**Background**

An operator of washed-down industrial robots services its own arms and pays for their repairs. It needs an AC servo motor for one arm axis, with a holding brake, position feedback and a long pinion that drives the arm's reducer directly. An electric motor maker will build 4,000 a year. It can't finish gear flanks after hardening, and its pressure die casting can't fill sections of 12 mm or more soundly.

**Goals**

- 4 Nm continuous at 4,750 rpm in 40 °C air, and 12 Nm peak.
- Hold at least 10 Nm with the power off.
- Run 20,000 hours before bearing work.
- Allow a brake change without zeroing the axis again, and an oil seal change without opening the motor.
- Works cost of about €450.

**Constraints**

- Arm: 130 mm square pad, 92 H7 pilot bore, four M8 bolts on a 145 mm circle.
- Reducer: the pinion has module 1.5, 14 teeth, 20° pressure angle and +0.5 profile shift. Its tip is 100 mm ahead of the mounting face, with full-depth teeth over the first 10 mm. From 25 mm ahead of the face, the passage is 32 mm across. Oil stands at the motor's front.
- Room behind the face: 200 mm long, 90 mm from the axis on three sides and 110 mm on the fourth.
- Mass: 11 kg at most.
- Harness: its gland plate fits a forward-facing opening, 42 × 20 mm, centred 79 mm from the axis and about 120 mm behind the face. Purge air comes in a 6 mm tube.
- Controller: 400 V inverter, 6 A continuous and 15 A peak; 24 V, 2 A for the brake; one-pole-pair resolver input at 7 V, 10 kHz; PTC temperature input.
- Fitting may knock the pinion endways with 500 N.
- IP66 with the harness fitted; insulation to IEC 60034-1.

## Design

**What the long pinion does to the motor**

At peak torque the tooth force is 12 Nm / 10.5 mm / cos 20° = 1,200 N; at rated torque it is 400 N. It acts 95 mm ahead of the mounting face, so it sizes the shaft, the front bearing and the pinion's joint. Rated output is 4 Nm × 497 rad/s = 2 kW.

**1. Front bearing in the flange, rear bearing close behind the rotor**

The bearing centres are 100 mm apart and the tooth force is 99.5 mm ahead of the front one. That bearing carries 0.81 kN at rated torque and 2.4 kN at peak. A 6205 here (14 kN catalogue rating) would last (14/0.81)³ million turns, about 18,000 hours, which is too short. A 6207 (25.5 kN) gives about 110,000 hours, and its 35 mm bore passes over the 30 mm seal track. A 6205 is enough at the rear.

The front bearing locates the rotor between a flange shoulder and a screwed retainer, which takes the 500 N knock. The rear one floats against a wave spring. Bare aluminium seats would open about 0.07 mm on 72 mm at 120 °C, so both outer rings sit in shrunk-in C45 bushes.

**2. Brake and resolver behind the rear bearing**

A brake between flange and rotor would fit the same length, but changing it would mean drawing the rotor. At the rear it lies under a cover with five screws. A spring pin clocks brake and resolver carrier to the housing. The resolver stays clamped in its carrier, so its zero outlasts a brake change.

**3. A pinion made apart from the shaft**

A one-piece shaft and pinion would be 269 mm long and would warp in case hardening, and its flanks couldn't be corrected. The separate 16MnCr5 pinion is hobbed and hardened, then its plug and shank are ground true to the teeth. The 27 mm shank leaves 2.5 mm a side in the passage.

The plug is 22 mm across, pressed into the 42CrMo4 shaft and held by a central M6 screw. Peak force bends it with 1,200 N × 75 mm = 90 Nm, or 91 MPa at its relief before notch effect and 165 MPa with it. With 15 kN of preload, the screw keeps the shoulder shut up to 91 Nm. Shoulder friction alone carries 15 kN × 0.12 × 12.8 mm = 23 Nm of torque.

**4. Twelve coils, eight poles**

The rotor is 63 mm over its band and the stack 60 mm long, so 4 Nm asks for a gap shear of 4 / (2π × 0.0315² × 0.06) = 10.7 kPa. A distributed winding would have longer end turns and more copper outside the iron. One coil per tooth stands only 11 mm beyond the stack, and the first 5 mm of the rear bearing lie within the end turns.

Each coil has 40 turns of 1.0 mm wire, with four coils in series per phase. The estimated constant is 0.98 Nm/A cold: 4.1 A rated, 12.2 A peak, and 0.98 × 497 / √3 = 281 V between lines at full speed. Thirty turns would need 16 A at peak, above the drive's 15 A. Sixty would give back 420 V, more than the inverter can form from 400 V.

**5. Smooth torque from one rotor die**

Torque ripple between 12 teeth and 8 poles repeats every 15°. Two magnet rows stepped by 7.5° cancel its main part. The bore's tab sits 3.75° beside a pole, so turning one pack over makes the second row. This saves a second die, which the cost aim favours. An aramid band holds the 16 magnets, with 0.5 mm of air to the stator.

**6. Two friction faces for the holding torque**

Six springs give 600 N. With two faces, friction of 0.35 and a mean radius of 30.7 mm they hold 600 × 2 × 0.35 × 0.0307 = 12.9 Nm. One face would hold 6.4 Nm, which is too little. The 24 V coil draws 1.5 A. Spacers ground as a set give the armature its 0.2 mm gap.

**7. A light body that survives the hose**

Iron housings would add about 4 kg to an estimated 9 kg and break the mass limit, so the housings are aluminium. The middle is a length of 6063 extrusion: a casting here would need a far dearer tool than an extrusion die, and the cost aim speaks against it. The stator is shrunk in with 0.2 mm of interference. This falls by 0.0013 mm per kelvin, so 0.03 mm is left at 150 °C.

The connection box is cast in one with the rear housing. A bolted-on box would add a joint to seal; here one cover and one O-ring close both rooms. O-rings also seal the pilot and both housing spigots, and sealant fills the flange screw notches. The FKM lip seal slides over the pinion from outside. A low elbow takes the air tube, as a straight fitting and a bent tube would pass the 90 mm limit.

**8. Power kept apart from signals**

The harness enters through the box's front wall, where its gland seals on a land at least 4.5 mm wide. Phases and earth have a four-way plug; resolver, brake and thermistors share a ten-way plug, whose nearest pin is about 14 mm from a phase pin. Stator leads pass a rubber-edged window and run outside the brake. The earth lead has its own screw in the housing. Paper liners, separators and moulded tooth insulators keep copper 3 mm or more from iron along every surface.

**Making, at 4,000 a year**

- Flange and rear housing: A356, gravity die cast because of their thick sections, then turned, milled and drilled. Draft runs away from each parting face.
- Rear cover and resolver carrier: A380, pressure die cast; cores and notches keep the cover's sections thin.
- Stator housing: extruded, bored in one chucking.
- Laminations: progressive dies. The stator uses 0.35 mm M270-35A, since its flux alternates at 317 Hz; the rotor uses 0.5 mm M400-50A.
- Tooth insulators: PBT-GF30, injection moulded.
- Shaft, bushes, balance rings, spacers and brake body: turned. Pinion and brake hub: turned and hobbed.
- Retainer, armature, brake plate, disc core and plug bracket: laser cut; the bracket is then bent.
- Brake springs: coiled. Labels: die cut.
- Friction disc: phenolic compound pressed round its steel core.
- Bought: bearings, seals, magnets, resolver, wire, insulating paper, plugs, fasteners and elbow.

**Assembly**

1. Bake the stator stack, insulate, wind and varnish it, then shrink the housing on at 170 °C.
2. Press the pinion into the shaft first, so no bearing takes the press force. Add rings, packs, magnets and band, and balance.
3. Slip on the retainer, press on the bearings, then fit the front circlip and both keys.
4. Shrink the bushes into flange and rear housing. Fit the rotor to the flange and screw down the retainer. Add stator, wave spring and rear housing.
5. Fit the hub, then the closed brake, turning the pinion until the spline enters.
6. Fit carrier, resolver, earth lead and plugs. Set the resolver's zero and clamp it.
7. Close the cover; fit elbow, lip seal, sealant, pilot O-ring and labels.

**Check against the brief**

- 4 Nm continuous within 6 A: to be tested. It is estimated to take 5 A hot, and the winding to rise 79 K, to 119 °C.
- 12 Nm peak within 15 A: to be tested; 12.2 A estimated cold, but about 15 A, with no reserve, if heat adds the same share as at 4 Nm. The hot constant must be worked out first; a shortfall needs more turns.
- Holding 10 Nm: 12.9 Nm by calculation; friction to be tested, with 0.28 as the least.
- 20,000 hours: met for bearing fatigue at rated torque. Grease life in a hot motor is to be worked out from the bearing temperature, then tested.
- Brake change: the pin keeps the zero; repeatability to be tested. Seal change: met, from the front.
- Arm, gland and air connections: met, with a 130 mm flange, 92 h7 pilot and 9 mm holes on 145 mm; a 42 × 20 mm opening at 79 mm; and a 6 mm elbow.
- Reducer: open. The tooth tips stand 0.15 mm short of full depth and the first 1 mm is chamfered. The operator must accept this, or the tip grows to 25.5 mm across and the chamfer shrinks; the tooth tips, then only 0.4 mm wide, would need a shallower case so as not to harden through.
- Room: met, with 173.5 of 200 mm behind the face, 78 of 90 mm to the elbow's top and 96 of 110 mm to the box.
- Mass: about 9 kg estimated; to be weighed.
- Brake supply: met, 1.5 of 2 A. Resolver and PTC inputs: met, by a one-pole-pair resolver for 7 V, 10 kHz and three PTC beads.
- 500 N knock: met; it puts 125 N on each of the retainer's four M4 screws, good for about 4 kN, and the front bearing's static rating is about 15 kN.
- IP66 and insulation: to be tested. The motor is open until the gland is fitted.
- Cost: not costed; €450 has to be checked before release. The extrusion and the single rotor die serve it.

Three weak spots remain. Hardening distortion stays in the flanks, so the mesh may be noisy; the operator must name the gear grade that the reducer needs. The pinion's shoulder has almost no reserve against opening at peak torque, so any lost preload opens it: it needs a screw larger than M6, but an M8 head would leave less than 3 mm of metal under the teeth, whose strength must be checked first. Only its countersunk screws centre the brake plate; their position tolerance must keep it off the hub, 1 mm away.

design.py (build123d, millimetres) builds the pieces and their assembly, and ends with product, the parts list, where each made piece names the folder of its shop programs. Its other words: bodies: what moves as one, the first standing still; joins: how the copies of a body hold; joints: a tree, each at 0 in the pose drawn; after: joints that move first; stops: copies that meet at the end of a range; springs: their two ends; cables: drawn only; order: each copy with the way it comes from, and how far; show: about six seconds of the product at work; stands: false if it is held, hung or bolted down; mounted: what a wall, door or bench holds; part_of: the larger machine; yearly: how many are made in a year; spec: the ratings, loads, sizes and flows of such a product; drives: what moves each axis; tools: tool points with their payload. Part 1 of 3:

FILE: design.py
"""Robot axis AC servo motor with holding brake, resolver and long pinion.

Every piece is built with the motor's axis as its Z, rearward; its X is the product's y and its Y is up.
A name that ends in _X is a station: the distance behind the flange face.
"""
import functools
import math

from build123d import *


# Shop sizes
STOCK, POURED_STOCK = 0.5, 1  # machining stock on pressure and on gravity die castings
LEAD = 0.5  # lead-in chamfer
UNDERCUT = 0.4  # DIN 509 E, where a sharp edge seats on a shoulder
SLIP, SPIGOT_PLAY = 0.03, 0.08  # play of a register, and of the housings' large spigots, taken off the shaft
PITCH = {3: 0.5, 4: 0.7, 5: 0.8, 6: 1}
CLEAR = {3: 3.4, 4: 4.5, 5: 5.5, 6: 6.6, 8: 9}
SUNK_HEAD = {3: (6.72, 2), 4: (8.96, 2.5)}  # ISO 10642: head diameter, key
DRILL_POINT = 140
DOWEL_D, DOWEL_L, DOWEL_DEPTH, DOWEL_PLAY = 3, 8, 4, 0.3  # ISO 2338

# Bearings and seals
FRONT_BEARING = (35, 72, 17)  # 6207: bore, outside, width
REAR_BEARING = (25, 52, 15)  # 6205
BEARING_FIT, BALL_SHARE = 0.01, 0.29  # k5 on the shaft; the balls' share of outside less bore
# Each outer ring sits in a steel bush that is shrunk into the aluminium and is still tight at 120 C
FRONT_BUSH = (78, 0.09, 0.05)  # seat, interference, and how far this closes the bore, which is drawn and turned so much larger
REAR_BUSH = (56, 0.08, 0.04)
# The rear seat is relieved beside the housing's stiff floor, so that the bush closes evenly and the floating bearing slides in it
SEAT_RELIEF_L, SEAT_RELIEF_DEPTH, SEAT_RELIEF_RAMP = 6, 0.2, 1
BUSH_L = 16.5
LIP_SEAL = (30, 50, 7)  # DIN 3760, drawn as it sits; free, it is 0.15 to 0.3 larger outside and its lip is smaller
FRONT_CLIP = (33, 1.5, 3.9)  # DIN 471 for 35: groove, thickness, width
HUB_CLIP = (19, 1.2, 2.6)  # DIN 471 for 20
CLIP_PLAY = 0.1
CORD, CORD_GROOVE_W, CORD_GROOVE_DEPTH = 2, 2.6, 1.5  # housing O-rings
WAVE_D, WAVE_BORE, WAVE_T, WAVE_ROOM, WAVE_SQUEEZE, WAVES = 51, 44, 0.5, 1.5, 0.3, 4

# Front flange
FLANGE_W, FLANGE_T, FLANGE_CORNER_D, FLANGE_BLEND, FLANGE_DRAFT = 130, 13, 163, 12, 2
AXIS_HEIGHT = FLANGE_W / 2
BOLT_CIRCLE, BOLT = 145, 8
PILOT_D, PILOT_L = 92, 14  # h7
PILOT_RING_X, PILOT_CORD, PILOT_GROOVE_W, PILOT_GROOVE_D = -7, 3, 4, 87.2
RECESS_D, RECESS_X = 74, -9.5
BOSS_D, BOSS_X = 57, -18
SEAL_X = BOSS_X + LEAD
THROAT_D, RELIEF_D, RELIEF_L = 47, 62, 2.5
FRONT_BEARING_X = FLANGE_T - FRONT_BEARING[2]
FRONT_SPIGOT_D, SPIGOT_L, SPIGOT_WALL, SPIGOT_GROOVE_AT = 110, 6, 3.5, 1.6
POCKET_R, POCKET_W, POCKET_ARC, POCKET_FLOOR = 46.5, 7, 66, 5
NOTCH_W, NOTCH_DEPTH, SEALANT_SINK = 11, 8, 0.3
RETAINER_D, RETAINER_BORE, RETAINER_T, RETAINER_CIRCLE = 102, 62, 3, 87
RETAINER_NIP = 0.12  # the bearing stands this much proud of its seat, so that the retainer clamps it
RETAINER_FACE = FLANGE_T - RETAINER_NIP
CORE_DRAFT = 3.5

# Stator housing: each flat ends in a screw lobe on one side and in a corner channel on the other
BODY_W, HOUSING_L = 129, 100
FLAT_END, FLAT_END_R = 37.5, 5.5
LOBE_END, LOBE_R = 43, 7  # leaves room for an ISO 7089 M8 washer under each mounting bolt
CHANNEL_FLOOR, CHANNEL_R = 45.5, 8
TIE_AT, TIE_THREAD = (-36.5, 57.5), 17
WASHER = (5.3, 10, 1)  # ISO 7089 M5
JOINT_DOWEL_AT = (-26, 59.5)
REAR_X = FLANGE_T + HOUSING_L

# Stator. The shrink fit loses 0.0013 a kelvin, so 0.03 of it is left when the thermistors trip at 150 C.
STATOR_D, STATOR_BORE, STATOR_FIT, SLOTS, FIRST_TOOTH = 112, 64, 0.2, 12, 15
STACK_X, STACK_L = 31, 60  # stacks are gauged under pressure, and made up to their length within half a sheet
STATOR_SHEET_T, STATOR_SHEETS = 0.35, 170  # their insulating coat and bonding varnish fill the rest of the stack
SHEETS_IN_UNDERCUT = 6  # of the housing's shoulder
STACK_MIDDLE_X, STACK_END_X = STACK_X + STACK_L / 2, STACK_X + STACK_L
TOOTH_W, SHOE_BACK, SLOT_BACK, SLOT_R = 9, 33.8, 49, 0.5
SLOT_MOUTH = 3.2  # a lane of this width stays open between the cheeks and between the coils, for a winding needle of 2.4
PEG_R, PEG_HOLE, PEG_PLAY, PEG_L, FOOT_W = 52.5, 2.5, 0.1, 2, 4  # the holes take the stacking pins, then the insulators' pegs
# Every way from copper to iron, or to the next phase, is 3 mm or longer.
LINER_T, LINER_PROUD, SEPARATOR_PROUD, PAPER_PLAY = 0.25, 3, 8, 0.05
SADDLE_R, SADDLE_WALL, CHEEK_T, CHEEK_H, INNER_CHEEK_W, OUTER_CHEEK_W = 1.5, 1.5, 1.4, 11, 14, 23
SADDLE_H = LINER_PROUD + SADDLE_R
COIL_IN, COIL_OUT = SHOE_BACK + 2 * (LINER_T + PAPER_PLAY), SLOT_BACK - LINER_T - PAPER_PLAY
THERMISTOR, THERMISTOR_PAD, THERMISTOR_R = (6, 3, 1.5), (10, 9, 0.5), 39.5

# Rotor
POLES, SKEW = 8, 7.5
ROTOR_SHEET_T, ROTOR_SHEETS = 0.5, 120
CORE_D, CORE_BORE, CORE_FIT = 55, 36, 0.04
CORE_KNURL = 0.15  # a side: the seat has a straight knurl, whose ridges take up the scatter of the punched bores; it is drawn plain
CORE_HOLE_D, CORE_HOLE_CIRCLE, NIB_W, NIB_H = 4.5, 45, 1.1, 0.8
CORE_KEYWAY_W, CORE_KEYWAY_DEPTH, TAB_PLAY, TAB_H = 4, 2, 0.1, 1.5
MAGNET_T, MAGNET_EDGE, MAGNET_ARC, BAND_T = 3.5, 1.2, 42, 0.5
RING_D, RING_T, RING_FIT = 60, 3, 0.08  # half of the fit is left at 120 C
RING_BORE = CORE_BORE + CORE_FIT - RING_FIT
SEAT_SPARE, RING_ROOM = 1.5, 3  # behind the rear ring: to the end of its seat, and to the bearing
REAR_BEARING_X = STACK_END_X + RING_T + RING_ROOM
REAR_BEARING_END_X = REAR_BEARING_X + REAR_BEARING[2]

# Pinion
TIP_X, STEP_X, NOSE_X = -100, -55, -20
MODULE, TEETH, SHIFT, PRESSURE_ANGLE, BACKLASH = 1.5, 14, 0.5, 20, 0.1
TOPPING = 0.1  # of the module: it leaves the tips 0.64 wide, so that they don't harden through
TIP_D = MODULE * (TEETH + 2 + 2 * SHIFT - 2 * TOPPING)
ROOT_D = MODULE * (TEETH - 2.5 + 2 * SHIFT)
TEETH_L, TIP_CHAMFER = 10, 1  # at full depth; the peak tooth force bends a root with about 320 MPa
HOB_D, HOB_SWEEP = 55, 35  # behind the full teeth each gap rises on the hob's own circle, and ends in the neck 23 from the tip
SHANK_D = 27
# The peak tooth force bends the plug with 90 Nm: 91 MPa, and 165 in its relief, which is case hardened. The screw (12.9, 15 kN) keeps the shoulder shut to 91 Nm.
SOCKET_D, SOCKET_L, SOCKET_FIT, SOCKET_LEAD, PLUG_L = 22, 27, 0.025, 1.1, 24  # the pinion's seat in the shaft
PLUG_RELIEF_R, PLUG_RELIEF_DEPTH, PLUG_RELIEF_L, PLUG_RELIEF_ANGLE = 1.2, 0.2, 2.5, 15  # DIN 509 E
HEAD_BORE, HEAD_DEPTH, PINION_SCREW, PINION_SCREW_L, PINION_THREAD = 10.5, 28, 6, 90, 13

# Rear housing and connection box
REAR_L, EAR_T, EAR_DRAFT, REAR_DRAFT, ROOM_DRAFT = 37, 9, 1.5, 0.9, 2
COVER_X = REAR_X + REAR_L
GROOVE_SIDE, GROOVE_FLOOR, GROOVE_EDGE, GROOVE_R = 30.5, 51.5, 41.5, 4  # behind each tie screw
BOX_OUT, BOX_BEND, BOX_H, BOX_FACE_H, BOX_R = 96, 77, 80, 61, 5.5
BOX_FRONT, BOX_EDGE_R, BOX_FLOOR = 7.5, 1.2, 13  # from the joint face
OPENING_W, OPENING_H, OPENING_AT = 20, 42, -79
# The robot's harness brings its own gland plate and gasket, which seal the motor and grip the cables. The plate lies on a milled land
# round the opening; its own screws draw it against its strap, which bears inside on the ledges above and below the opening.
GLAND_LAND = 5
ROOM_FLAT, ROOM_WAIST, ROOM_BOSS, ROOM_BOX, ROOM_NECK = 59, 46, 49.3, 90.5, 25
SEAL_LAND = 2.55  # from the room to the middle of the cover's O-ring
FLOOR_T, STEP_AT, BEARING_HUB_D, FLOOR_HOLE_D = 3.5, 60, 62, 43
WINDOW_R, WINDOW_W, WINDOW_FROM, WINDOW_ARC, EDGING_T = 48, 7.4, 164, 53, 0.5
POST_D, POST_END, RIB_W, RIB_TOP = 9, 49, 4, 36
POST_SPREAD = 4.5  # degrees from a post's middle to its screw, and the other way to the pin
PAD_D, BRACKET_AT, EARTH_AT, EARTH_PAD = 8, [(-64, -19.5), (-64, 19.5)], (-54, 19.5), 15

# Rear cover
COVER_H, COVER_WALL, CROWN_R, COVER_EDGE_R, COVER_DRAFT, COVER_ROOM_DRAFT = 23.5, 3, 780, 4, 1.2, 2.5
COVER_EAR_T, COVER_NOTCH_R, COVER_THREAD = 7, 5.2, 11
COVER_SCREW_AT, BOX_SCREWS_AT = (30, 57.5), [(-63, 33), (-71, -33)]
COVER_DOWELS_AT = [(37, 54.5), (-37, -54.5)]
COVER_CORES, COVER_CORE_W, COVER_CORE_DEPTH = [((-74.5, 33), (-83, 32)), ((-81.5, -32.3), (-83, -32))], 4.6, 15
PORT_AT, PORT_D, PORT_PITCH, PORT_DRILL = (-6, 10), 9.728, 0.907, 8.8  # G1/8
ELBOW_HEX, ELBOW_HEX_H, ELBOW_D, ELBOW_H, ELBOW_L, ELBOW_TUBE, ELBOW_TURN = 13, 3.5, 11, 8, 21, 6, 14
RATING_LABEL, RATING_AT, WARNING_LABEL, WARNING_AT = (42, 32), (71, -4), (13, 21), (10, 12.5)
LABEL_T, LABEL_R = 0.2, 1.5

# Brake. Six springs give 600 N, which holds 13 Nm at a friction of 0.35. The coil, at 120 C and 21.6 V, overcomes them across 0.37.
# The spacers are ground as a set to the measured disc and armature, so the gap is right within 0.02, and 0.12 is left for wear.
BRAKE_D, BRAKE_L, BRAKE_BORE, BRAKE_CIRCLE = 94, 16, 36, 83
BRAKE_COIL_D, BRAKE_COIL_BORE, BRAKE_COIL_L = 72, 52, 11
BRAKE_LEAD_R, BRAKE_LEAD_ANGLE, BRAKE_LEAD_D = 33.5, 197, 5
GROMMET_BORE, GROMMET_COLLAR, GROMMET_T, GROMMET_FIT = 3.4, 6.5, 1, 0.15
PLATE_D, PLATE_BORE, PLATE_T, ARMATURE_T, AIR_GAP, POST_NOTCH_W = 92, 38, 3.6, 4.6, 0.2, 11.5
DISC_D, LINING_BORE, LINING_T, DISC_STOCK = 70, 52, 1, 0.3
DISC_CORE_D, DISC_CORE_T, SCALLOPS, SCALLOP_D = 66, 2.5, 8, 8
DISC_T = DISC_CORE_T + 2 * LINING_T
SPLINE_MODULE, SPLINE_TEETH, SPLINE_PLAY, SPLINE_ROOM = 1, 34, 0.1, 0.2  # the closed brake lets the shaft turn 0.34 degrees
SPLINE_D = SPLINE_MODULE * (SPLINE_TEETH + 2)
SPACER_D, SPACER_L, SPACER_PLAY, SPACER_EDGE = 7, DISC_T + ARMATURE_T + AIR_GAP, 0.3, 0.3
SPACER_PILOT_D, SPACER_PILOT_L, SPACER_RECESS = 5.2, 1.5, 1.7
SPRINGS, SPRING_D, SPRING_WIRE, SPRING_COILS, SPRING_L, SPRING_FREE, SPRING_POCKET = 6, 7.8, 1.4, 5.5, 13, 16.7, 8.3
HUB_BORE, HUB_L, HUB_NECK_D, HUB_NECK_L = 20, 17, 30, 6
HUB_KEY = (6, 12, 3.5, 2.8)  # DIN 6885 A: width, length, depth in the shaft, depth in the hub
# A spring pin beside one of the brake's screws clocks brake and resolver carrier to the housing, so the resolver's zero outlasts a change of brake.
PIN_D, PIN_BORE, PIN_L, PIN_SLOT, PIN_DEPTH, PIN_CHAMFER = 3, 1.8, 24, 0.4, 4, 0.3  # ISO 8752
BRAKE_WASHER = (4.3, 9, 0.8)  # ISO 7089 M4
PLATE_X = REAR_X + FLOOR_T + 0.5
DISC_X = PLATE_X + PLATE_T
ARMATURE_X = DISC_X + DISC_T
BRAKE_X = DISC_X + SPACER_L
HUB_CLIP_X = REAR_BEARING_END_X + HUB_L
KEY_X = REAR_BEARING_END_X + HUB_L / 2

# Resolver and its carrier
RESOLVER_D, RESOLVER_L, RESOLVER_STEP_D, RESOLVER_STEP_L = 52, 16, 48, 10
RESOLVER_ROTOR_D, RESOLVER_BORE, RESOLVER_GAP = 30, 12.7, 0.4
CARRIER_D, CARRIER_H, CARRIER_LIP, CARRIER_ARM_W, CARRIER_ARM_T = 59, 10, 1, 18, 4
CLAMP_CIRCLE, CLAMP_D, CLAMP_T, CLAMP_BOSS_D = 60, 11, 1.5, 9.5
RESOLVER_KEY = (3, 10, 1.8, 1.4)  # DIN 6885 A, in line with the keyway that clocks the magnets
NUT_D, NUT_PITCH, NUT_AF, NUT_T = 10, 1, 16, 5  # ISO 8675
NUT_WASHER = (10.2, 16, 0.5)  # DIN 988
CARRIER_X = BRAKE_X + BRAKE_L
RESOLVER_X = CARRIER_X + CARRIER_LIP
RESOLVER_END_X, RESOLVER_KEY_X = RESOLVER_X + RESOLVER_L, RESOLVER_X + 7
NUT_X = RESOLVER_END_X + NUT_WASHER[2]

# Shaft
COLLAR_D, SHOULDER_D, CLIP_LAND, SHAFT_END_X, CENTRE_DEPTH = 42, 31, 3, 169, 3
NUT_RELIEF_D, NUT_RELIEF_L = 8.4, 2

# Plugs. They lie above the housing's rim with their catches toward the cover, where a finger works the latches once it is off.
# The harness comes through the opening and turns in to them. The phases have a plug of their own, 14 mm from the nearest low-voltage pin.
BRACKET_X, BRACKET_T, BRACKET_W, BRACKET_H, BRACKET_OUT, BRACKET_R = 142, 1.5, 48, 21, -71, 2
GUARD_L, GUARD_W = 15.4, 45  # the bracket's leg beside the opening, and its width at the end
PLUG_X, PANEL_AT = 155.5, -58
POWER, SIGNAL = (4, -16), (10, 10)  # ways, height
PLUG_PITCH, PLUG_T, PLUG_FRONT, PLUG_BACK, PLUG_SHROUD, PLUG_BARB, PLUG_PLAY = 4.2, 9.6, 14, 10, 1, 0.8, 0.4
LUG_T, LUG_L, LUG_ANGLE = 0.8, 12, -90
EARTH_WASHER = (4.3, 8, 0.5)  # DIN 6797 A; its teeth are left out


def polar(r, angle):
    return r * math.cos(math.radians(angle)), r * math.sin(math.radians(angle))


def turned_by(point, angle):
    """A point, or a corner with its radius, turned about the motor's axis."""
    c, s = polar(1, angle)
    return (point[0] * c - point[1] * s, point[0] * s + point[1] * c, *point[2:])


def ring_of(d, count, first=0):
    return [polar(d / 2, first + 360 * k / count) for k in range(count)]


def slope(angle):
    return math.tan(math.radians(angle))


QUARTERS = (0, 90, 180, 270)
TIES = [turned_by(TIE_AT, a) for a in QUARTERS]
COVER_SCREWS = [turned_by(COVER_SCREW_AT, a) for a in (0, 180, 270)] + BOX_SCREWS_AT
POST_ANGLES, SPACER_ANGLES = (0, 120, 240), (60, 180, 300)
POSTS = [polar(BRAKE_CIRCLE / 2, a + POST_SPREAD) for a in POST_ANGLES]
SPACERS = [polar(BRAKE_CIRCLE / 2, a) for a in SPACER_ANGLES]
CLAMPS = [polar(CLAMP_CIRCLE / 2, a) for a in SPACER_ANGLES]
SPRING_SEATS = ring_of(BRAKE_CIRCLE, SPRINGS, 30)
PIN_AT = polar(BRAKE_CIRCLE / 2, POST_ANGLES[0] - POST_SPREAD)
RETAINER_SCREWS = ring_of(RETAINER_CIRCLE, 4, 45)
BOLTS = ring_of(BOLT_CIRCLE, 4, 45)
TOOTH_ANGLES = [FIRST_TOOTH + 360 * k / SLOTS for k in range(SLOTS)]

# Outlines run anticlockwise, as (x, y, corner radius).
HALF = BODY_W / 2
CHANNEL_SLOPE = (CHANNEL_FLOOR - FLAT_END) / (HALF - LOBE_END)
BODY_SIDE = [(FLAT_END, HALF, FLAT_END_R), (-LOBE_END, HALF, LOBE_R), (-LOBE_END, CHANNEL_FLOOR, CHANNEL_R)]
BODY = [turned_by(p, a) for a in QUARTERS for p in BODY_SIDE]
REAR_SIDE = [BODY_SIDE[0], (-GROOVE_SIDE, HALF, BOX_R), (-GROOVE_SIDE, GROOVE_FLOOR, GROOVE_R), (-GROOVE_EDGE, GROOVE_FLOOR, 5.5),
             (-CHANNEL_FLOOR, CHANNEL_FLOOR - (CHANNEL_FLOOR - LOBE_END) * CHANNEL_SLOPE, 6)]
BOX_SIDE = [(-LOBE_END - (CHANNEL_FLOOR - BOX_H / 2) / CHANNEL_SLOPE, BOX_H / 2, 10), (-BOX_BEND, BOX_H / 2, 10),
            (-BOX_OUT, BOX_FACE_H / 2, BOX_R), (-BOX_OUT, -BOX_FACE_H / 2, BOX_R), (-BOX_BEND, -BOX_H / 2, 10),
            (-HALF, -BOX_H / 2, BOX_R), (-HALF, -GROOVE_SIDE, GROOVE_R - 0.5)]
BOX = [(-FLAT_END, BOX_H / 2, BOX_R), *BOX_SIDE[1:5], (-FLAT_END, -BOX_H / 2, BOX_R)]
REAR = REAR_SIDE + BOX_SIDE + [turned_by(p, 90) for p in REAR_SIDE[2:]] + [turned_by(p, a) for a in (180, 270) for p in REAR_SIDE]
ROOM_SIDE = [(33, ROOM_BOSS, 4), (24.5, ROOM_BOSS, 8), (19, ROOM_FLAT, 4), (-22, ROOM_FLAT, 4), (-28, ROOM_WAIST, 9), (-36, ROOM_WAIST, 4)]
ROOM_BOX_SIDE = [(-52, 33, 4), (-55.5, ROOM_NECK, 7.5), (-ROOM_BOX, ROOM_NECK, 4), (-ROOM_BOX, -ROOM_NECK, 4), (-ROOM_WAIST, -ROOM_NECK, 9)]
ROOM = ROOM_SIDE + ROOM_BOX_SIDE + [turned_by(ROOM_SIDE[-1], 90)] + [turned_by(p, a) for a in (180, 270) for p in ROOM_SIDE]


def inset(corners, by):
    """The outline moved inward all round."""
    moved = []
    for a, b, c in zip(corners[-1:] + corners[:-1], corners, corners[1:] + corners[:1]):
        u, v = (Vector(*b[:2]) - Vector(*a[:2])).normalized(), (Vector(*c[:2]) - Vector(*b[:2])).normalized()
        way = Vector(-u.Y - v.Y, u.X + v.X) * (by / (1 + u.dot(v)))
        moved.append((b[0] + way.X, b[1] + way.Y, b[2] - math.copysign(1, u.cross(v).Z) * by))
    return moved


def outline(corners, plane=Plane.XY):
    """A sketch of straight lines with rounded corners."""
    with BuildSketch(plane) as sketch:
        radii = [c[2] if len(c) > 2 else 0 for c in corners]
        with BuildLine():
            if any(radii):
                FilletPolyline(*[c[:2] for c in corners], radius=radii, close=True)
            else:
                Polyline(*[c[:2] for c in corners], close=True)
        make_face()
    return sketch.sketch


def half_section(points):
    """A sketch of (radius, z) points, to be revolved about Z."""
    return outline(points, Plane.XZ)


def drafted(sketch, start, end, draft, r=0):
    """The sketch, drawn on XY, as a solid from z = start that narrows toward z = end, where its edge is rounded by r."""
    prism = Solid.extrude(sketch.faces()[0], (0, 0, abs(end - start)))
    solid = prism.draft([f for f in prism.faces() if abs(f.normal_at().Z) < 0.5], Plane.XY, draft)
    if r:
        solid = solid.fillet(r, solid.faces().sort_by(Axis.Z)[-1].edges())
    return (solid if end > start else solid.mirror(Plane.XY)).translate((0, 0, start))


def round_slot(a, b, width):
    with BuildSketch() as sketch:
        with BuildLine():
            line = Line(a, b)
        SlotArc(line.edge(), width)
    return sketch.sketch


def arc_slot(r, start, arc, width):
    with BuildSketch() as sketch:
        with BuildLine():
            middle = CenterArc((0, 0), r, start, arc)
        SlotArc(middle.edge(), width)
    return sketch.sketch


def point_of(d):
    return d / 2 / slope(DRILL_POINT / 2)


def drilled_depth(d, thread):
    return thread + 2 * PITCH[d]


def tapped(d, thread):
    """A blind tapped hole that runs down from z = 0."""
    core, depth = d - PITCH[d], drilled_depth(d, thread)
    with BuildPart(mode=Mode.PRIVATE) as hole:
        revolve(half_section([(0, 0), (d / 2, 0), (d / 2, -thread), (core / 2, -thread), (core / 2, -depth), (0, -depth - point_of(core))]), Axis.Z)
    return hole.part


def blind(d, depth):
    """A drilled hole that runs down from z = 0."""
    with BuildPart(mode=Mode.PRIVATE) as hole:
        revolve(half_section([(0, 0), (d / 2, 0), (d / 2, -depth), (0, -depth - point_of(d))]), Axis.Z)
    return hole.part


def from_rear(points, z):
    return Locations(*[Pos(x, y, z) for x, y in points])


def from_front(points, z):
    return Locations(*[Pos(x, y, z) * Rot(180, 0, 0) for x, y in points])


ON_BASE = (Align.CENTER, Align.CENTER, Align.MIN)
UNDER_TOP = (Align.CENTER, Align.CENTER, Align.MAX)
KEYWAY = (Align.MIN, Align.CENTER, Align.MIN)


def spigot_section(d, face, way):
    """A spigot's outside, from its joint face to its end, with the O-ring groove."""
    r, root = (d - SPIGOT_PLAY) / 2, d / 2 - CORD_GROOVE_DEPTH
    steps = [(r, 0), (r, SPIGOT_GROOVE_AT), (root, SPIGOT_GROOVE_AT), (root, SPIGOT_GROOVE_AT + CORD_GROOVE_W),
             (r, SPIGOT_GROOVE_AT + CORD_GROOVE_W), (r, SPIGOT_L - LEAD), (r - LEAD, SPIGOT_L)]
    return [(radius, face + way * z) for radius, z in steps]


# ---------------------------------------------------------------- housings

def flange_plan():
    with BuildSketch() as plan:
        Rectangle(FLANGE_W, FLANGE_W)
        Circle(FLANGE_CORNER_D / 2, mode=Mode.INTERSECT)
        fillet(plan.vertices(), FLANGE_BLEND)
    return plan.sketch


def screw_notch():
    return drafted(round_slot(TIE_AT, (TIE_AT[0], FLANGE_W), NOTCH_W), -POURED_STOCK, NOTCH_DEPTH, CORE_DRAFT, 0.6)


FLANGE_PARTING = FLANGE_T + POURED_STOCK
FLANGE_BORE = [(LIP_SEAL[1] / 2 + LEAD, BOSS_X), (LIP_SEAL[1] / 2, SEAL_X), (LIP_SEAL[1] / 2, SEAL_X + LIP_SEAL[2]),
               (THROAT_D / 2, SEAL_X + LIP_SEAL[2]), (THROAT_D / 2, FRONT_BEARING_X - RELIEF_L), (RELIEF_D / 2, FRONT_BEARING_X - RELIEF_L),
               (RELIEF_D / 2, FRONT_BEARING_X), (FRONT_BUSH[0] / 2, FRONT_BEARING_X), (FRONT_BUSH[0] / 2, RETAINER_FACE - LEAD),
               (FRONT_BUSH[0] / 2 + LEAD, RETAINER_FACE)]
PILOT_SECTION = [(PILOT_D / 2 - SLIP / 2 - LEAD, -PILOT_L), (PILOT_D / 2 - SLIP / 2, LEAD - PILOT_L),
                 (PILOT_D / 2 - SLIP / 2, PILOT_RING_X - PILOT_GROOVE_W / 2), (PILOT_GROOVE_D / 2, PILOT_RING_X - PILOT_GROOVE_W / 2),
                 (PILOT_GROOVE_D / 2, PILOT_RING_X + PILOT_GROOVE_W / 2), (PILOT_D / 2 - SLIP / 2, PILOT_RING_X + PILOT_GROOVE_W / 2),
                 (PILOT_D / 2 - SLIP / 2, 0)]
FRONT_SPIGOT_BORE = FRONT_SPIGOT_D - 2 * SPIGOT_WALL
# The chamfer inside the spigot keeps it clear of the end turns
SPIGOT_INSIDE = [(FRONT_SPIGOT_BORE / 2, RETAINER_FACE), (FRONT_SPIGOT_BORE / 2, FLANGE_T + SPIGOT_L - 2 * LEAD), (FRONT_SPIGOT_BORE / 2 + 2 * LEAD, FLANGE_T + SPIGOT_L)]
RETAINER_THREAD = 8.5


@functools.cache
def flange_casting():
    """The flange as it leaves the die, with stock on all that is turned."""
    lean, s, rim = slope(CORE_DRAFT), POURED_STOCK, FLANGE_W / 2 - 3
    pilot, seal, throat, relief, seat, spigot = (d / 2 for d in (PILOT_D, LIP_SEAL[1], THROAT_D, RELIEF_D, FRONT_BUSH[0], FRONT_SPIGOT_D))
    seal_floor, relief_floor, ring, top = SEAL_X + LIP_SEAL[2], FRONT_BEARING_X - RELIEF_L, FRONT_SPIGOT_BORE / 2, FLANGE_PARTING + SPIGOT_L
    bore = [(seal - s, BOSS_X - s), (seal - s - LIP_SEAL[2] * lean, seal_floor - s, 0.6), (throat - s - 0.4, seal_floor - s), (throat - s, relief_floor + s),
            (relief - s - RELIEF_L * lean, relief_floor + s, 1.5), (relief - s, FRONT_BEARING_X + s),
            (seat - s - FRONT_BEARING[2] * slope(2.5), FRONT_BEARING_X + s, 1.5), (seat - s, FLANGE_PARTING)]
    rear = [(ring - s - SPIGOT_L * lean, FLANGE_PARTING), (ring - s, top), (spigot + s, top), (spigot + s + SPIGOT_L * lean, FLANGE_PARTING, 1.5), (rim, FLANGE_PARTING)]
    front = [(rim, -s), (pilot + s + PILOT_L * slope(FLANGE_DRAFT), -s, 1.5), (pilot + s, -PILOT_L - s), (RECESS_D / 2, -PILOT_L - s),
             (RECESS_D / 2 - (RECESS_X + PILOT_L) * lean, RECESS_X, 1.5), (BOSS_D / 2 + (RECESS_X - BOSS_X) * lean, RECESS_X, 1.5), (BOSS_D / 2, BOSS_X - s)]
    with BuildPart() as casting:
        add(drafted(flange_plan(), FLANGE_PARTING, -s, FLANGE_DRAFT))
        Hole(rim - 1)
        revolve(half_section(bore + rear + front), Axis.Z)
        with PolarLocations(0, 4):
            add(drafted(arc_slot(POCKET_R, -POCKET_ARC / 2, POCKET_ARC, POCKET_W), FLANGE_PARTING, POCKET_FLOOR, CORE_DRAFT, 2.5), mode=Mode.SUBTRACT)
            add(screw_notch(), mode=Mode.SUBTRACT)
    return casting.part


def make_front_flange():
    far = FLANGE_CORNER_D
    with BuildPart() as flange:
        add(flange_casting())
        # all that the lathe leaves
        revolve(half_section([*FLANGE_BORE, *SPIGOT_INSIDE, *spigot_section(FRONT_SPIGOT_D, FLANGE_T, 1)[::-1], (far, FLANGE_T), (far, 0), *PILOT_SECTION[::-1],
                              (RECESS_D / 2 - 2, -PILOT_L), (RECESS_D / 2 - 2, BOSS_X)]), Axis.Z, mode=Mode.INTERSECT)
        with from_rear(BOLTS, FLANGE_T):
            Hole(CLEAR[BOLT] / 2)
        with from_rear(TIES, FLANGE_T):
            Hole(CLEAR[5] / 2)
        with from_rear(RETAINER_SCREWS, RETAINER_FACE):
            add(tapped(4, RETAINER_THREAD), mode=Mode.SUBTRACT)
        with from_rear([JOINT_DOWEL_AT], FLANGE_T):
            add(blind(DOWEL_D + DOWEL_PLAY, DOWEL_DEPTH + 1), mode=Mode.SUBTRACT)
    return flange.part


HOUSING_BORE = [(FRONT_SPIGOT_D / 2 + 2 * LEAD * slope(30), 0), (FRONT_SPIGOT_D / 2, 2 * LEAD), (FRONT_SPIGOT_D / 2, STACK_X - FLANGE_T),
                (STATOR_D / 2 + UNDERCUT, STACK_X - FLANGE_T), (STATOR_D / 2 + UNDERCUT, STACK_X - FLANGE_T + 1), (STATOR_D / 2, STACK_X - FLANGE_T + 2.5),
                (STATOR_D / 2, HOUSING_L - 2 * LEAD), (STATOR_D / 2 + 2 * LEAD * slope(30), HOUSING_L)]


def make_stator_housing():
    with BuildPart() as housing:
        extrude(outline(BODY), amount=HOUSING_L)
        revolve(half_section([(0, 0), *HOUSING_BORE, (0, HOUSING_L)]), Axis.Z, mode=Mode.SUBTRACT)
        for side, z in ((from_front, 0), (from_rear, HOUSING_L)):
            with side(TIES, z):
                add(tapped(5, TIE_THREAD), mode=Mode.SUBTRACT)
            with side([JOINT_DOWEL_AT], z):
                add(blind(DOWEL_D, DOWEL_DEPTH + 1), mode=Mode.SUBTRACT)
    return housing.part


HUB_END = REAR_BEARING_X - REAR_X
SEAT_FLOOR = REAR_BEARING_END_X + WAVE_ROOM - REAR_X
POST_TOP, BRACKET_PAD = BRAKE_X - REAR_X, BRACKET_X - REAR_X
REAR_SPIGOT_BORE = STATOR_D - 2 * SPIGOT_WALL
SEAT_END, SEAT_RELIEF_R = SEAT_FLOOR - SEAT_RELIEF_L, REAR_BUSH[0] / 2 + SEAT_RELIEF_DEPTH
REAR_BORE = [(REAR_BUSH[0] / 2 + LEAD, HUB_END), (REAR_BUSH[0] / 2, HUB_END + LEAD), (REAR_BUSH[0] / 2, SEAT_END),
             (SEAT_RELIEF_R, SEAT_END + SEAT_RELIEF_RAMP), (SEAT_RELIEF_R, SEAT_FLOOR),
             (FLOOR_HOLE_D / 2, SEAT_FLOOR), (FLOOR_HOLE_D / 2, FLOOR_T)]
POST_THREAD, BRACKET_THREAD, EARTH_THREAD = 11.2, 10, 8.5
SEAL_PATH = inset(ROOM, -SEAL_LAND)


def window(width, front):
    return drafted(arc_slot(WINDOW_R, WINDOW_FROM, WINDOW_ARC, width), FLOOR_T, front, CORE_DRAFT)


def harness_opening():
    with BuildSketch() as opening:
        with Locations((OPENING_AT, 0)):
            RectangleRounded(OPENING_W, OPENING_H, 2)
    return drafted(opening.sketch, BOX_FRONT - POURED_STOCK, BOX_FLOOR, CORE_DRAFT)


def post_plan(width, end):
    """A post on +X, or the notch that clears it: width round its screw and its pin, and outward as far as end."""
    x, y = polar(BRAKE_CIRCLE / 2, POST_SPREAD)
    start, side, r = x - width / 2, y + width / 2, width / 2
    return [(start, -side, r), (end, -side, r), (end, side, r), (start, side, r)]


@functools.cache
def rear_casting():
    """The rear housing as it leaves the die, which parts at the back of the screw ears."""
    lean, s, top = slope(CORE_DRAFT), POURED_STOCK, REAR_L + POURED_STOCK
    seat, hub, ring = REAR_BUSH[0] / 2, BEARING_HUB_D / 2, REAR_SPIGOT_BORE / 2
    reach = (ROOM_FLAT + 1.5, ROOM_WAIST + 11)  # where a rib ends in the wall
    with BuildPart() as casting:
        add(drafted(outline(BODY), EAR_T, -s, EAR_DRAFT))
        add(drafted(outline(REAR), EAR_T, top, REAR_DRAFT))
        # the box's rounded front, with stock on the gland's land
        add(drafted(outline(BOX), EAR_T, BOX_FRONT, EAR_DRAFT, BOX_EDGE_R))
        with BuildSketch(mode=Mode.PRIVATE) as land:
            with Locations((OPENING_AT - OPENING_W / 2 - GLAND_LAND, 0)):
                RectangleRounded(2 * OPENING_W, OPENING_H + 2 * GLAND_LAND, 2, align=(Align.MIN, Align.CENTER))
        add(drafted(land.sketch, BOX_FRONT, BOX_FRONT - s, CORE_DRAFT))
        with BuildPart(mode=Mode.SUBTRACT) as room:
            add(drafted(outline(ROOM), top, FLOOR_T, ROOM_DRAFT, 1.5))
            # the box's floor is a step above the main floor
            extrude(outline([(-STEP_AT + BOX_FLOOR * lean, 0), (-STEP_AT, BOX_FLOOR, 2), (-BOX_OUT, BOX_FLOOR), (-BOX_OUT, 0)], Plane.XZ),
                    amount=ROOM_NECK + 1, both=True, mode=Mode.SUBTRACT)
            # three ribs centre the brake, and three posts carry it
            for angle in POST_ANGLES:
                root = RIB_W + 2 * RIB_TOP * slope(ROOM_DRAFT)
                start = BRAKE_D / 2 - s + RIB_W / 2
                add(drafted(round_slot(polar(start, angle), polar(reach[0], angle), root), 0, RIB_TOP, ROOM_DRAFT), mode=Mode.SUBTRACT)
                post = [turned_by(p, angle) for p in post_plan(POST_D + 2 * POST_TOP * slope(ROOM_DRAFT), POST_END)]
                add(drafted(outline(post), 0, POST_TOP + s, ROOM_DRAFT), mode=Mode.SUBTRACT)
            # pads for the plug bracket and the earth screw, tied to the box's walls and clear of the harness opening
            pads = [((x, y), (x, math.copysign(ROOM_NECK, y)), BRACKET_PAD) for x, y in BRACKET_AT]
            for pad, tie, height in (*pads, (EARTH_AT, pads[1][1], EARTH_PAD)):
                add(drafted(round_slot(pad, tie, PAD_D + 2 * height * slope(ROOM_DRAFT)), 0, height, ROOM_DRAFT), mode=Mode.SUBTRACT)
        # spigot and bearing hub
        revolve(half_section([(0, 0), (STATOR_D / 2 + 3, 0), (STATOR_D / 2 + 3, -s), (STATOR_D / 2 + s + SPIGOT_L * lean / 2, -s, 1.2), (STATOR_D / 2 + s, -SPIGOT_L - s),
                              (ring, -SPIGOT_L - s), (ring - SPIGOT_L * lean, -s), (hub - HUB_END * slope(EAR_DRAFT), -s, 1.5), (hub, HUB_END - s), (0, HUB_END - s)]), Axis.Z)
        revolve(half_section([(0, HUB_END - s), (seat - s, HUB_END - s), (seat - s + HUB_END * slope(2.4), SEAT_FLOOR - s, 0.6),
                              (FLOOR_HOLE_D / 2 - s - FLOOR_T * lean, SEAT_FLOOR - s), (FLOOR_HOLE_D / 2 - s, FLOOR_T), (0, FLOOR_T)]), Axis.Z, mode=Mode.SUBTRACT)
        # window for the stator's leads, and the harness opening
        add(window(WINDOW_W, -s), mode=Mode.SUBTRACT)
        add(harness_opening(), mode=Mode.SUBTRACT)
    return casting.part


def make_rear_housing():
    far = 2 * BOX_OUT
    with BuildPart() as housing:
        add(rear_casting())
        # all that the lathe leaves
        revolve(half_section([*REAR_BORE, (FLOOR_HOLE_D / 2, POST_TOP), (BRAKE_D / 2, POST_TOP), (BRAKE_D / 2, RIB_TOP - LEAD), (BRAKE_D / 2 + LEAD, RIB_TOP),
                              (BRAKE_D / 2 + LEAD, REAR_L), (far, REAR_L), (far, 0), *spigot_section(STATOR_D, 0, -1), (BEARING_HUB_D / 2 + 2, -SPIGOT_L),
                              (BEARING_HUB_D / 2 + 2, HUB_END)]), Axis.Z, mode=Mode.INTERSECT)
        with BuildSketch(Plane.XY.offset(REAR_L)):
            add(outline(inset(SEAL_PATH, -CORD_GROOVE_W / 2)))
            add(outline(inset(SEAL_PATH, CORD_GROOVE_W / 2)), mode=Mode.SUBTRACT)
        extrude(amount=-CORD_GROOVE_DEPTH, mode=Mode.SUBTRACT)
        # the gland's land, as far as the drafted wall
        wall = [((EAR_T - z) * slope(EAR_DRAFT) - HALF, z) for z in (0, BOX_FRONT)]
        extrude(outline([*wall, (-BOX_OUT, BOX_FRONT), (-BOX_OUT, 0)], Plane.XZ), amount=BOX_FACE_H / 2, both=True, mode=Mode.SUBTRACT)
        for points, z, d, depth in ((TIES, EAR_T, CLEAR[5], EAR_T), ([PIN_AT], POST_TOP, PIN_D, PIN_DEPTH + LEAD)):
            with from_rear(points, z):
                Cylinder(d / 2, depth, align=UNDER_TOP, mode=Mode.SUBTRACT)
        for points, z, hole in ((COVER_SCREWS, REAR_L, tapped(5, COVER_THREAD)), (POSTS, POST_TOP, tapped(4, POST_THREAD)),
                                (BRACKET_AT, BRACKET_PAD, tapped(4, BRACKET_THREAD)), ([EARTH_AT], EARTH_PAD, tapped(4, EARTH_THREAD)),
                                (COVER_DOWELS_AT, REAR_L, blind(DOWEL_D, DOWEL_DEPTH + 1))):
            with from_rear(points, z):
                add(hole, mode=Mode.SUBTRACT)
        with from_front([JOINT_DOWEL_AT], 0):
            add(blind(DOWEL_D + DOWEL_PLAY, DOWEL_DEPTH + 1), mode=Mode.SUBTRACT)
    return housing.part


def make_window_edging():
    """A rubber strip that lines the window, with a lip on the stator's side."""
    with BuildPart() as edging:
        add(window(WINDOW_W, -POURED_STOCK))
        extrude(arc_slot(WINDOW_R, WINDOW_FROM, WINDOW_ARC, WINDOW_W + EDGING_T).moved(Pos(0, 0, -POURED_STOCK)), amount=EDGING_T, dir=(0, 0, -1))
        add(window(WINDOW_W - 2 * EDGING_T, -POURED_STOCK - EDGING_T), mode=Mode.SUBTRACT)
    return edging.part


COVER_INSET = (REAR_L - EAR_T) * slope(REAR_DRAFT)


def crown(height):
    """All that lies under the cover's crown."""
    reach, r = BOX_OUT + 10, CROWN_R - (COVER_H - height)
    with BuildSketch(Plane.XZ) as section:
        with BuildLine():
            rim = (reach, height - r + math.sqrt(r * r - reach * reach))
            RadiusArc((0, height), rim, r)
            Polyline(rim, (reach, -2), (0, -2), (0, height))
        make_face()
    return section.sketch


@functools.cache
def cover_casting():
    """The cover as it leaves the die, with stock on its joint face."""
    x, y, r, far = *COVER_SCREW_AT, COVER_NOTCH_R, BOX_OUT
    corner_notch = [(x - r, y - r, r - 0.2), (x + 4 * r, y - r, 2), (x + 4 * r, far, 2), (x - r, far, 2)]
    notches = [[turned_by(p, a) for p in corner_notch] for a in (0, 180, 270)]
    (ux, uy), (lx, ly) = BOX_SCREWS_AT
    notches.append([(ux - 6.5, uy - r, r - 0.2), (ux + 6.5, uy - r, r - 0.2), (ux + 6.5, far, 2), (ux - 6.5, far, 2)])
    notches.append([(lx - 6, -far, 2), (lx + 12, -far, 2), (lx + 12, ly + r, 2), (lx - 6, ly + r, r - 0.2)])
    with BuildPart() as casting:
        add(drafted(outline(inset(REAR, COVER_INSET)), -STOCK, COVER_H + 1, COVER_DRAFT))
        revolve(crown(COVER_H), Axis.Z, mode=Mode.INTERSECT)
        fillet(casting.faces().sort_by(Axis.Z)[-1].outer_wire().edges(), COVER_EDGE_R)
        with BuildPart(mode=Mode.SUBTRACT) as room:
            add(drafted(outline(ROOM), -STOCK, COVER_H + 1, COVER_ROOM_DRAFT))
            revolve(crown(COVER_H - COVER_WALL), Axis.Z, mode=Mode.INTERSECT)
            fillet(room.faces().sort_by(Axis.Z)[-1].outer_wire().edges(), 1.5)
        for notch in notches:
            add(drafted(outline(inset(notch, -(COVER_H - COVER_EAR_T) * slope(ROOM_DRAFT))), COVER_H, COVER_EAR_T, ROOM_DRAFT, 0.6), mode=Mode.SUBTRACT)
        for ends in COVER_CORES:
            add(drafted(round_slot(*ends, COVER_CORE_W), -STOCK, COVER_CORE_DEPTH, COVER_ROOM_DRAFT, 1), mode=Mode.SUBTRACT)
    return casting.part


def cover_top(along, across):
    """A place on the cover's drafted top face: Z points out of it and X rearward."""
    height = HALF - COVER_INSET - (along + STOCK) * slope(COVER_DRAFT)
    return Plane((across, height, along), x_dir=(0, -slope(COVER_DRAFT), 1), z_dir=(0, 1, slope(COVER_DRAFT)))


PORT = cover_top(PORT_AT[1], PORT_AT[0])


def make_rear_cover():
    with BuildPart() as cover:
        add(cover_casting())
        split(bisect_by=Plane.XY, keep=Keep.TOP)
        with from_rear(COVER_SCREWS, COVER_EAR_T):
            Cylinder(CLEAR[5] / 2, COVER_EAR_T, align=UNDER_TOP, mode=Mode.SUBTRACT)
        with from_front(COVER_DOWELS_AT, 0):
            add(blind(DOWEL_D + DOWEL_PLAY, DOWEL_DEPTH + 1), mode=Mode.SUBTRACT)
        with Locations(PORT):
            Hole(PORT_D / 2, HALF - ROOM_FLAT + 3)
    return cover.part


def bearing_bush(bearing, seat, fit, closes):
    return sleeve(bearing[1] + closes, seat + fit, BUSH_L, LEAD)


def make_front_bush():
    return bearing_bush(FRONT_BEARING, *FRONT_BUSH)


def make_rear_bush():
    return bearing_bush(REAR_BEARING, *REAR_BUSH)


def make_bearing_retainer():
    with BuildPart() as retainer:
        with BuildSketch():
            Circle(RETAINER_D / 2)
            Circle(RETAINER_BORE / 2, mode=Mode.SUBTRACT)
        extrude(amount=RETAINER_T)
        with from_rear(RETAINER_SCREWS, RETAINER_T):  # sunk, to keep the heads 4 mm from the end turns
            CounterSinkHole(CLEAR[4] / 2, SUNK_HEAD[4][0] / 2, counter_sink_angle=90)
    return retainer.part


def make_screw_sealant():
    with BuildPart() as sealant:
        add(screw_notch())
        add(drafted(outline([(s * (FLANGE_W / 2 - SEALANT_SINK), t * (FLANGE_W / 2 - SEALANT_SINK)) for s, t in ((1, 1), (-1, 1), (-1, -1), (1, -1))]),
                    FLANGE_PARTING, SEALANT_SINK, FLANGE_DRAFT), mode=Mode.INTERSECT)
        with from_rear([TIE_AT], NOTCH_DEPTH):
            Cylinder(CAP_HEAD[5][0] / 2, 5, align=UNDER_TOP, mode=Mode.SUBTRACT)
    return sealant.part


def label(size):
    with BuildPart() as sticker:
        with BuildSketch():
            RectangleRounded(*size, LABEL_R)
        extrude(amount=LABEL_T)
    return sticker.part


def make_rating_label():
    return label(RATING_LABEL)


def make_warning_label():
    return label(WARNING_LABEL)  # ends before the cover's rounded edge


# ---------------------------------------------------------------- stator

HALF_SLOT = 180 / SLOTS


def slot_corners(wall=0.0):
    """One side of the slot that lies along X, from its mouth to the middle of its back; wall moves it into the slot."""
    shoe, back, side = SHOE_BACK + wall, SLOT_BACK - wall, TOOTH_W / 2 + wall
    mouth = shoe * slope(HALF_SLOT) - SLOT_MOUTH / 2 / math.cos(math.radians(HALF_SLOT))
    return [turned_by(p, -HALF_SLOT) for p in ((shoe, mouth), (shoe, side), (back, side), (back, back * slope(HALF_SLOT)))]


def slot_outline():
    side = [(STATOR_BORE / 2 - 1.5, -SLOT_MOUTH / 2, 0), *[(x, y, SLOT_R) for x, y in slot_corners()]]
    return side + [(x, -y, r) for x, y, r in side[-2::-1]]


PEGS = ring_of(2 * PEG_R, SLOTS, FIRST_TOOTH)


def make_stator_lamination():
    with BuildPart() as lamination:
        with BuildSketch():
            Circle((STATOR_D + STATOR_FIT) / 2)
            Circle(STATOR_BORE / 2, mode=Mode.SUBTRACT)
            with PolarLocations(0, SLOTS, FIRST_TOOTH + HALF_SLOT):
                add(outline(slot_outline()), mode=Mode.SUBTRACT)
            with Locations(*PEGS):
                Circle(PEG_HOLE / 2, mode=Mode.SUBTRACT)
        extrude(amount=STATOR_SHEET_T)
    return lamination.part


def make_slot_liner():
    def wall(by, r):
        side = [(x, y, r * (0 < k < 3)) for k, (x, y) in enumerate(slot_corners(by))]
        return side + [(x, -y, r) for x, y, r in side[-2::-1]]

    with BuildPart() as liner:
        extrude(outline(wall(0.01, SLOT_R) + wall(LINER_T, SLOT_R - LINER_T)[::-1]), amount=STACK_L + 2 * LINER_PROUD)
    return liner.part


def make_phase_separator():
    """Folded paper that is pushed into the needle's lane after winding. Each leg covers one coil, and its foot laps the liner on the shoe and shuts the slot."""
    c, s = polar(1, HALF_SLOT)

    def side(by, foot_r, top_r):
        shoe, half = SHOE_BACK + 2 * LINER_T + 0.01 - by, SLOT_MOUTH / 2 - PAPER_PLAY - by
        top = (COIL_OUT - SLOT_MOUTH / 2 * s) / c - by
        corners = [turned_by((shoe, TOOTH_W / 2 + 2 * LINER_T, 0), -HALF_SLOT), ((shoe - half * s) / c, -half, foot_r), (top, -half, top_r)]
        return corners + [(x, -y, r) for x, y, r in corners[::-1]]

    with BuildPart() as separator:
        extrude(outline(side(0, SLOT_R - LINER_T, 1) + side(LINER_T, SLOT_R, 1 - LINER_T)[::-1]), amount=STACK_L + 2 * SEPARATOR_PROUD, dir=(0, 0, 1))
    return separator.part


COIL_BORE_W = TOOTH_W + 2 * (LINER_T + PAPER_PLAY)

def saddle_hollow():
    with BuildSketch() as plan:
        with Locations(((SHOE_BACK + SLOT_BACK) / 2, 0)):
            RectangleRounded(SLOT_BACK - SHOE_BACK, TOOTH_W - 2 * SADDLE_WALL, 1)
    return drafted(plan.sketch, 0, SADDLE_H - SADDLE_WALL, 2, 0.5)


def make_tooth_insulator():
    """Sits on one end of the tooth that lies along X. The liners stand up on both sides of its saddle, and its cheeks stand behind them."""
    with BuildPart() as insulator:
        with BuildSketch():
            with Locations(((SHOE_BACK + SLOT_BACK) / 2, 0)):
                Rectangle(SLOT_BACK - SHOE_BACK + CHEEK_T, TOOTH_W - 2 * PAPER_PLAY)
        extrude(amount=SADDLE_H, taper=1)
        fillet(insulator.edges().group_by(Axis.Z)[-1].filter_by(Axis.X), SADDLE_R - LINER_T)
        for x, width in ((SHOE_BACK - PAPER_PLAY - CHEEK_T / 2, INNER_CHEEK_W), (SLOT_BACK + PAPER_PLAY + CHEEK_T / 2, OUTER_CHEEK_W)):
            with BuildSketch():
                with Locations((x, 0)):
                    Rectangle(CHEEK_T, width)
            extrude(amount=CHEEK_H, taper=0.7)
        add(saddle_hollow(), mode=Mode.SUBTRACT)
        with BuildSketch():
            with Locations((PEG_R, 0)):
                RectangleRounded(FOOT_W, FOOT_W, 1)
                Rectangle(PEG_R - SLOT_BACK - CHEEK_T / 2, FOOT_W, align=(Align.MAX, Align.CENTER))
        extrude(amount=SADDLE_WALL)
        with Locations((PEG_R, 0)):
            Cylinder((PEG_HOLE - PEG_PLAY) / 2, PEG_L, align=UNDER_TOP)
        chamfer(insulator.edges().sort_by(Axis.Z)[0], 0.3)
    return insulator.part


def coil_build(x):
    """Thickness of the winding at a distance x from the axis."""
    return x * slope(HALF_SLOT) - SLOT_MOUTH / 2 / math.cos(math.radians(HALF_SLOT)) - COIL_BORE_W / 2


def make_stator_coil():
    """40 turns of 1.0 mm wire, whose copper is 47% of the section, round the tooth that lies along X; z = 0 is the middle of the stack."""
    length = STACK_L + 2 * SADDLE_H
    with BuildPart() as coil:
        for x in (COIL_IN, COIL_OUT):
            with BuildSketch(Plane.YZ.offset(x)):
                RectangleRounded(COIL_BORE_W + 2 * coil_build(x), length + 2 * coil_build(x), SADDLE_R + coil_build(x))
        loft(ruled=True)
        with BuildSketch(Plane.YZ.offset(COIL_IN)):
            RectangleRounded(COIL_BORE_W, length, SADDLE_R)
        extrude(amount=COIL_OUT - COIL_IN, mode=Mode.SUBTRACT)
    return coil.part


def rounded_block(size):
    with BuildPart() as block:
        Box(*size, align=ON_BASE)
        fillet(block.edges().filter_by(Axis.Z), 1)
    return block.part


def make_thermistor():
    return rounded_block(THERMISTOR)


def make_thermistor_pad():
    return rounded_block(THERMISTOR_PAD)


# ---------------------------------------------------------------- rotor

CORE_SEAT_END_X = STACK_END_X + RING_T + SEAT_SPARE


def shaft_steps():
    """The shaft's diameters from its nose, as (diameter, station at which it ends)."""
    return [(LIP_SEAL[0], FRONT_BEARING_X - FRONT_CLIP[1] - CLIP_LAND), (FRONT_BEARING[0] + BEARING_FIT, FLANGE_T), (COLLAR_D, STACK_X - RING_T),
            (CORE_BORE + CORE_FIT, CORE_SEAT_END_X), (SHOULDER_D, REAR_BEARING_X), (REAR_BEARING[0] + BEARING_FIT, REAR_BEARING_END_X - 0.2),
            (HUB_BORE - 0.02, RESOLVER_X), (RESOLVER_BORE - 0.02, RESOLVER_END_X - NUT_RELIEF_L), (NUT_D, SHAFT_END_X)]


SHAFT_GROOVES = [(FRONT_CLIP[0], FRONT_BEARING_X - FRONT_CLIP[1], FRONT_CLIP[1] + CLIP_PLAY), (HUB_CLIP[0], HUB_CLIP_X - CLIP_PLAY, HUB_CLIP[1] + CLIP_PLAY),
                 (NUT_RELIEF_D, RESOLVER_END_X - NUT_RELIEF_L, NUT_RELIEF_L)]  # diameter, station, width
# All in one plane: width, length, radius of the floor, station of the middle. The core's is open at its rear end.
KEYSEATS = [(CORE_KEYWAY_W, CORE_SEAT_END_X - STACK_X + CORE_KEYWAY_W, CORE_BORE / 2 - CORE_KEYWAY_DEPTH, (STACK_X + CORE_SEAT_END_X) / 2),
            (*HUB_KEY[:2], HUB_BORE / 2 - HUB_KEY[2], KEY_X), (*RESOLVER_KEY[:2], RESOLVER_BORE / 2 - RESOLVER_KEY[2], RESOLVER_KEY_X)]


def shaft_section():
    """(radius, z) along the outside, from the nose at z = 0, with a lead-in wherever something slides on."""
    points, steps, start = [], shaft_steps(), NOSE_X
    for k, (d, end) in enumerate(steps):
        front, back = k == 0 or steps[k - 1][0] < d, k == len(steps) - 1 or steps[k + 1][0] < d
        points += [(d / 2 - LEAD, start), (d / 2, start + LEAD)] if front else [(d / 2, start)]
        points += [(d / 2, end - LEAD), (d / 2 - LEAD, end)] if back else [(d / 2, end)]
        start = end
    return [(r, x - NOSE_X) for r, x in points]


def make_shaft():
    length = SHAFT_END_X - NOSE_X
    with BuildPart() as shaft:
        revolve(half_section([(0, SOCKET_L), (SOCKET_D / 2, SOCKET_L), (SOCKET_D / 2, SOCKET_LEAD), (SOCKET_D / 2 + SOCKET_LEAD, 0), *shaft_section(),
                              (CENTRE_DEPTH * slope(30), length), (0, length - CENTRE_DEPTH)]), Axis.Z)
        with from_front([(0, 0)], SOCKET_L):
            add(tapped(PINION_SCREW, PINION_THREAD), mode=Mode.SUBTRACT)
        for d, x, width in SHAFT_GROOVES:
            with BuildSketch(Plane.XY.offset(x - NOSE_X)):
                Circle(COLLAR_D / 2)
                Circle(d / 2, mode=Mode.SUBTRACT)
            extrude(amount=width, mode=Mode.SUBTRACT)
        for width, long, floor, x in KEYSEATS:
            with BuildSketch(Plane.YZ.offset(floor)):
                with Locations((0, x - NOSE_X)):
                    SlotOverall(long, width, rotation=90)
            extrude(amount=width, mode=Mode.SUBTRACT)
    return shaft.part


def tooth_gap(module, teeth, shift, backlash):
    """The space between two involute teeth, lying along X."""
    alpha, pitch = math.radians(PRESSURE_ANGLE), module * teeth / 2
    base, root, top = pitch * math.cos(alpha), pitch + module * (shift - 1.25), pitch + module * (shift + 1.3)
    half_tooth = (module * (math.pi / 2 + 2 * shift * math.tan(alpha)) - backlash) / (2 * pitch) + math.tan(alpha) - alpha

    def flank(r):
        roll = math.acos(min(base / r, 1))
        return polar(r, math.degrees(math.pi / teeth - half_tooth + math.tan(roll) - roll))

    side = [flank(base + (top - base) * (k / 5) ** 1.5) for k in range(6)]
    foot_y = side[0][1] - 0.2 * module
    foot = (math.sqrt(root ** 2 - foot_y ** 2), foot_y)
    with BuildSketch() as gap:
        with BuildLine():
            Spline(*side)
            TangentArc(side[0], foot, tangent=(-side[0][0], -side[0][1]))
            mirror(about=Plane.XZ)
            Line(foot, (foot[0], -foot[1]))
            Line(side[-1], (side[-1][0], -side[-1][1]))
        make_face()
    return gap.sketch


PINION_L, STEP_L, PLUG_D = NOSE_X - TIP_X, STEP_X - TIP_X, SOCKET_D + SOCKET_FIT
PINION_OUTSIDE = [(TIP_D / 2 - TIP_CHAMFER, 0), (TIP_D / 2, TIP_CHAMFER), (TIP_D / 2, STEP_L - (SHANK_D - TIP_D) / 2), (SHANK_D / 2, STEP_L), (SHANK_D / 2, PINION_L)]
PLUG_RELIEF = [(PLUG_D / 2 - PLUG_RELIEF_DEPTH, PINION_L, PLUG_RELIEF_R),
               (PLUG_D / 2 - PLUG_RELIEF_DEPTH, PINION_L + PLUG_RELIEF_L - PLUG_RELIEF_DEPTH / slope(PLUG_RELIEF_ANGLE)), (PLUG_D / 2, PINION_L + PLUG_RELIEF_L)]
PLUG_END = [(PLUG_D / 2, PINION_L + PLUG_L - 2 * LEAD), (SOCKET_D / 2 - LEAD, PINION_L + PLUG_L)]
PINION_SECTION = PINION_OUTSIDE + PLUG_RELIEF + PLUG_END


def make_pinion():
    hole = CLEAR[PINION_SCREW] / 2
    with BuildPart() as gap:
        with BuildSketch(Plane.XY.offset(TEETH_L)) as section:
            add(tooth_gap(MODULE, TEETH, SHIFT, BACKLASH))
        extrude(amount=TEETH_L, dir=(0, 0, -1))
        revolve(section.sketch, Axis(((ROOT_D + HOB_D) / 2, 0, TEETH_L), (0, 1, 0)), HOB_SWEEP)
    with BuildPart() as pinion:
        revolve(half_section([(HEAD_BORE / 2, 0), *PINION_SECTION, (hole, PINION_L + PLUG_L), (hole, HEAD_DEPTH), (HEAD_BORE / 2, HEAD_DEPTH)]), Axis.Z)
        with PolarLocations(0, TEETH, 180 / TEETH):
            add(gap.part, mode=Mode.SUBTRACT)
    return pinion.part


TAB_W, FIRST_POLE = CORE_KEYWAY_W - TAB_PLAY, -SKEW / 2


def make_rotor_lamination():
    """The nibs on the rim place the magnets. The tab in the bore lies half the skew beside a pole, so a pack that is turned over gives the second row."""
    with BuildPart() as lamination:
        with BuildSketch():
            Circle(CORE_D / 2)
            with PolarLocations(CORE_D / 2, POLES, FIRST_POLE + 180 / POLES):
                RectangleRounded(2 * NIB_H, NIB_W, 0.3)
            with PolarLocations(CORE_HOLE_CIRCLE / 2, POLES, FIRST_POLE):
                Circle(CORE_HOLE_D / 2, mode=Mode.SUBTRACT)
            Circle(CORE_BORE / 2, mode=Mode.SUBTRACT)
            with Locations((CORE_BORE / 2, 0)):
                RectangleRounded(2 * TAB_H, TAB_W, 0.3)
        extrude(amount=ROTOR_SHEET_T)
    return lamination.part
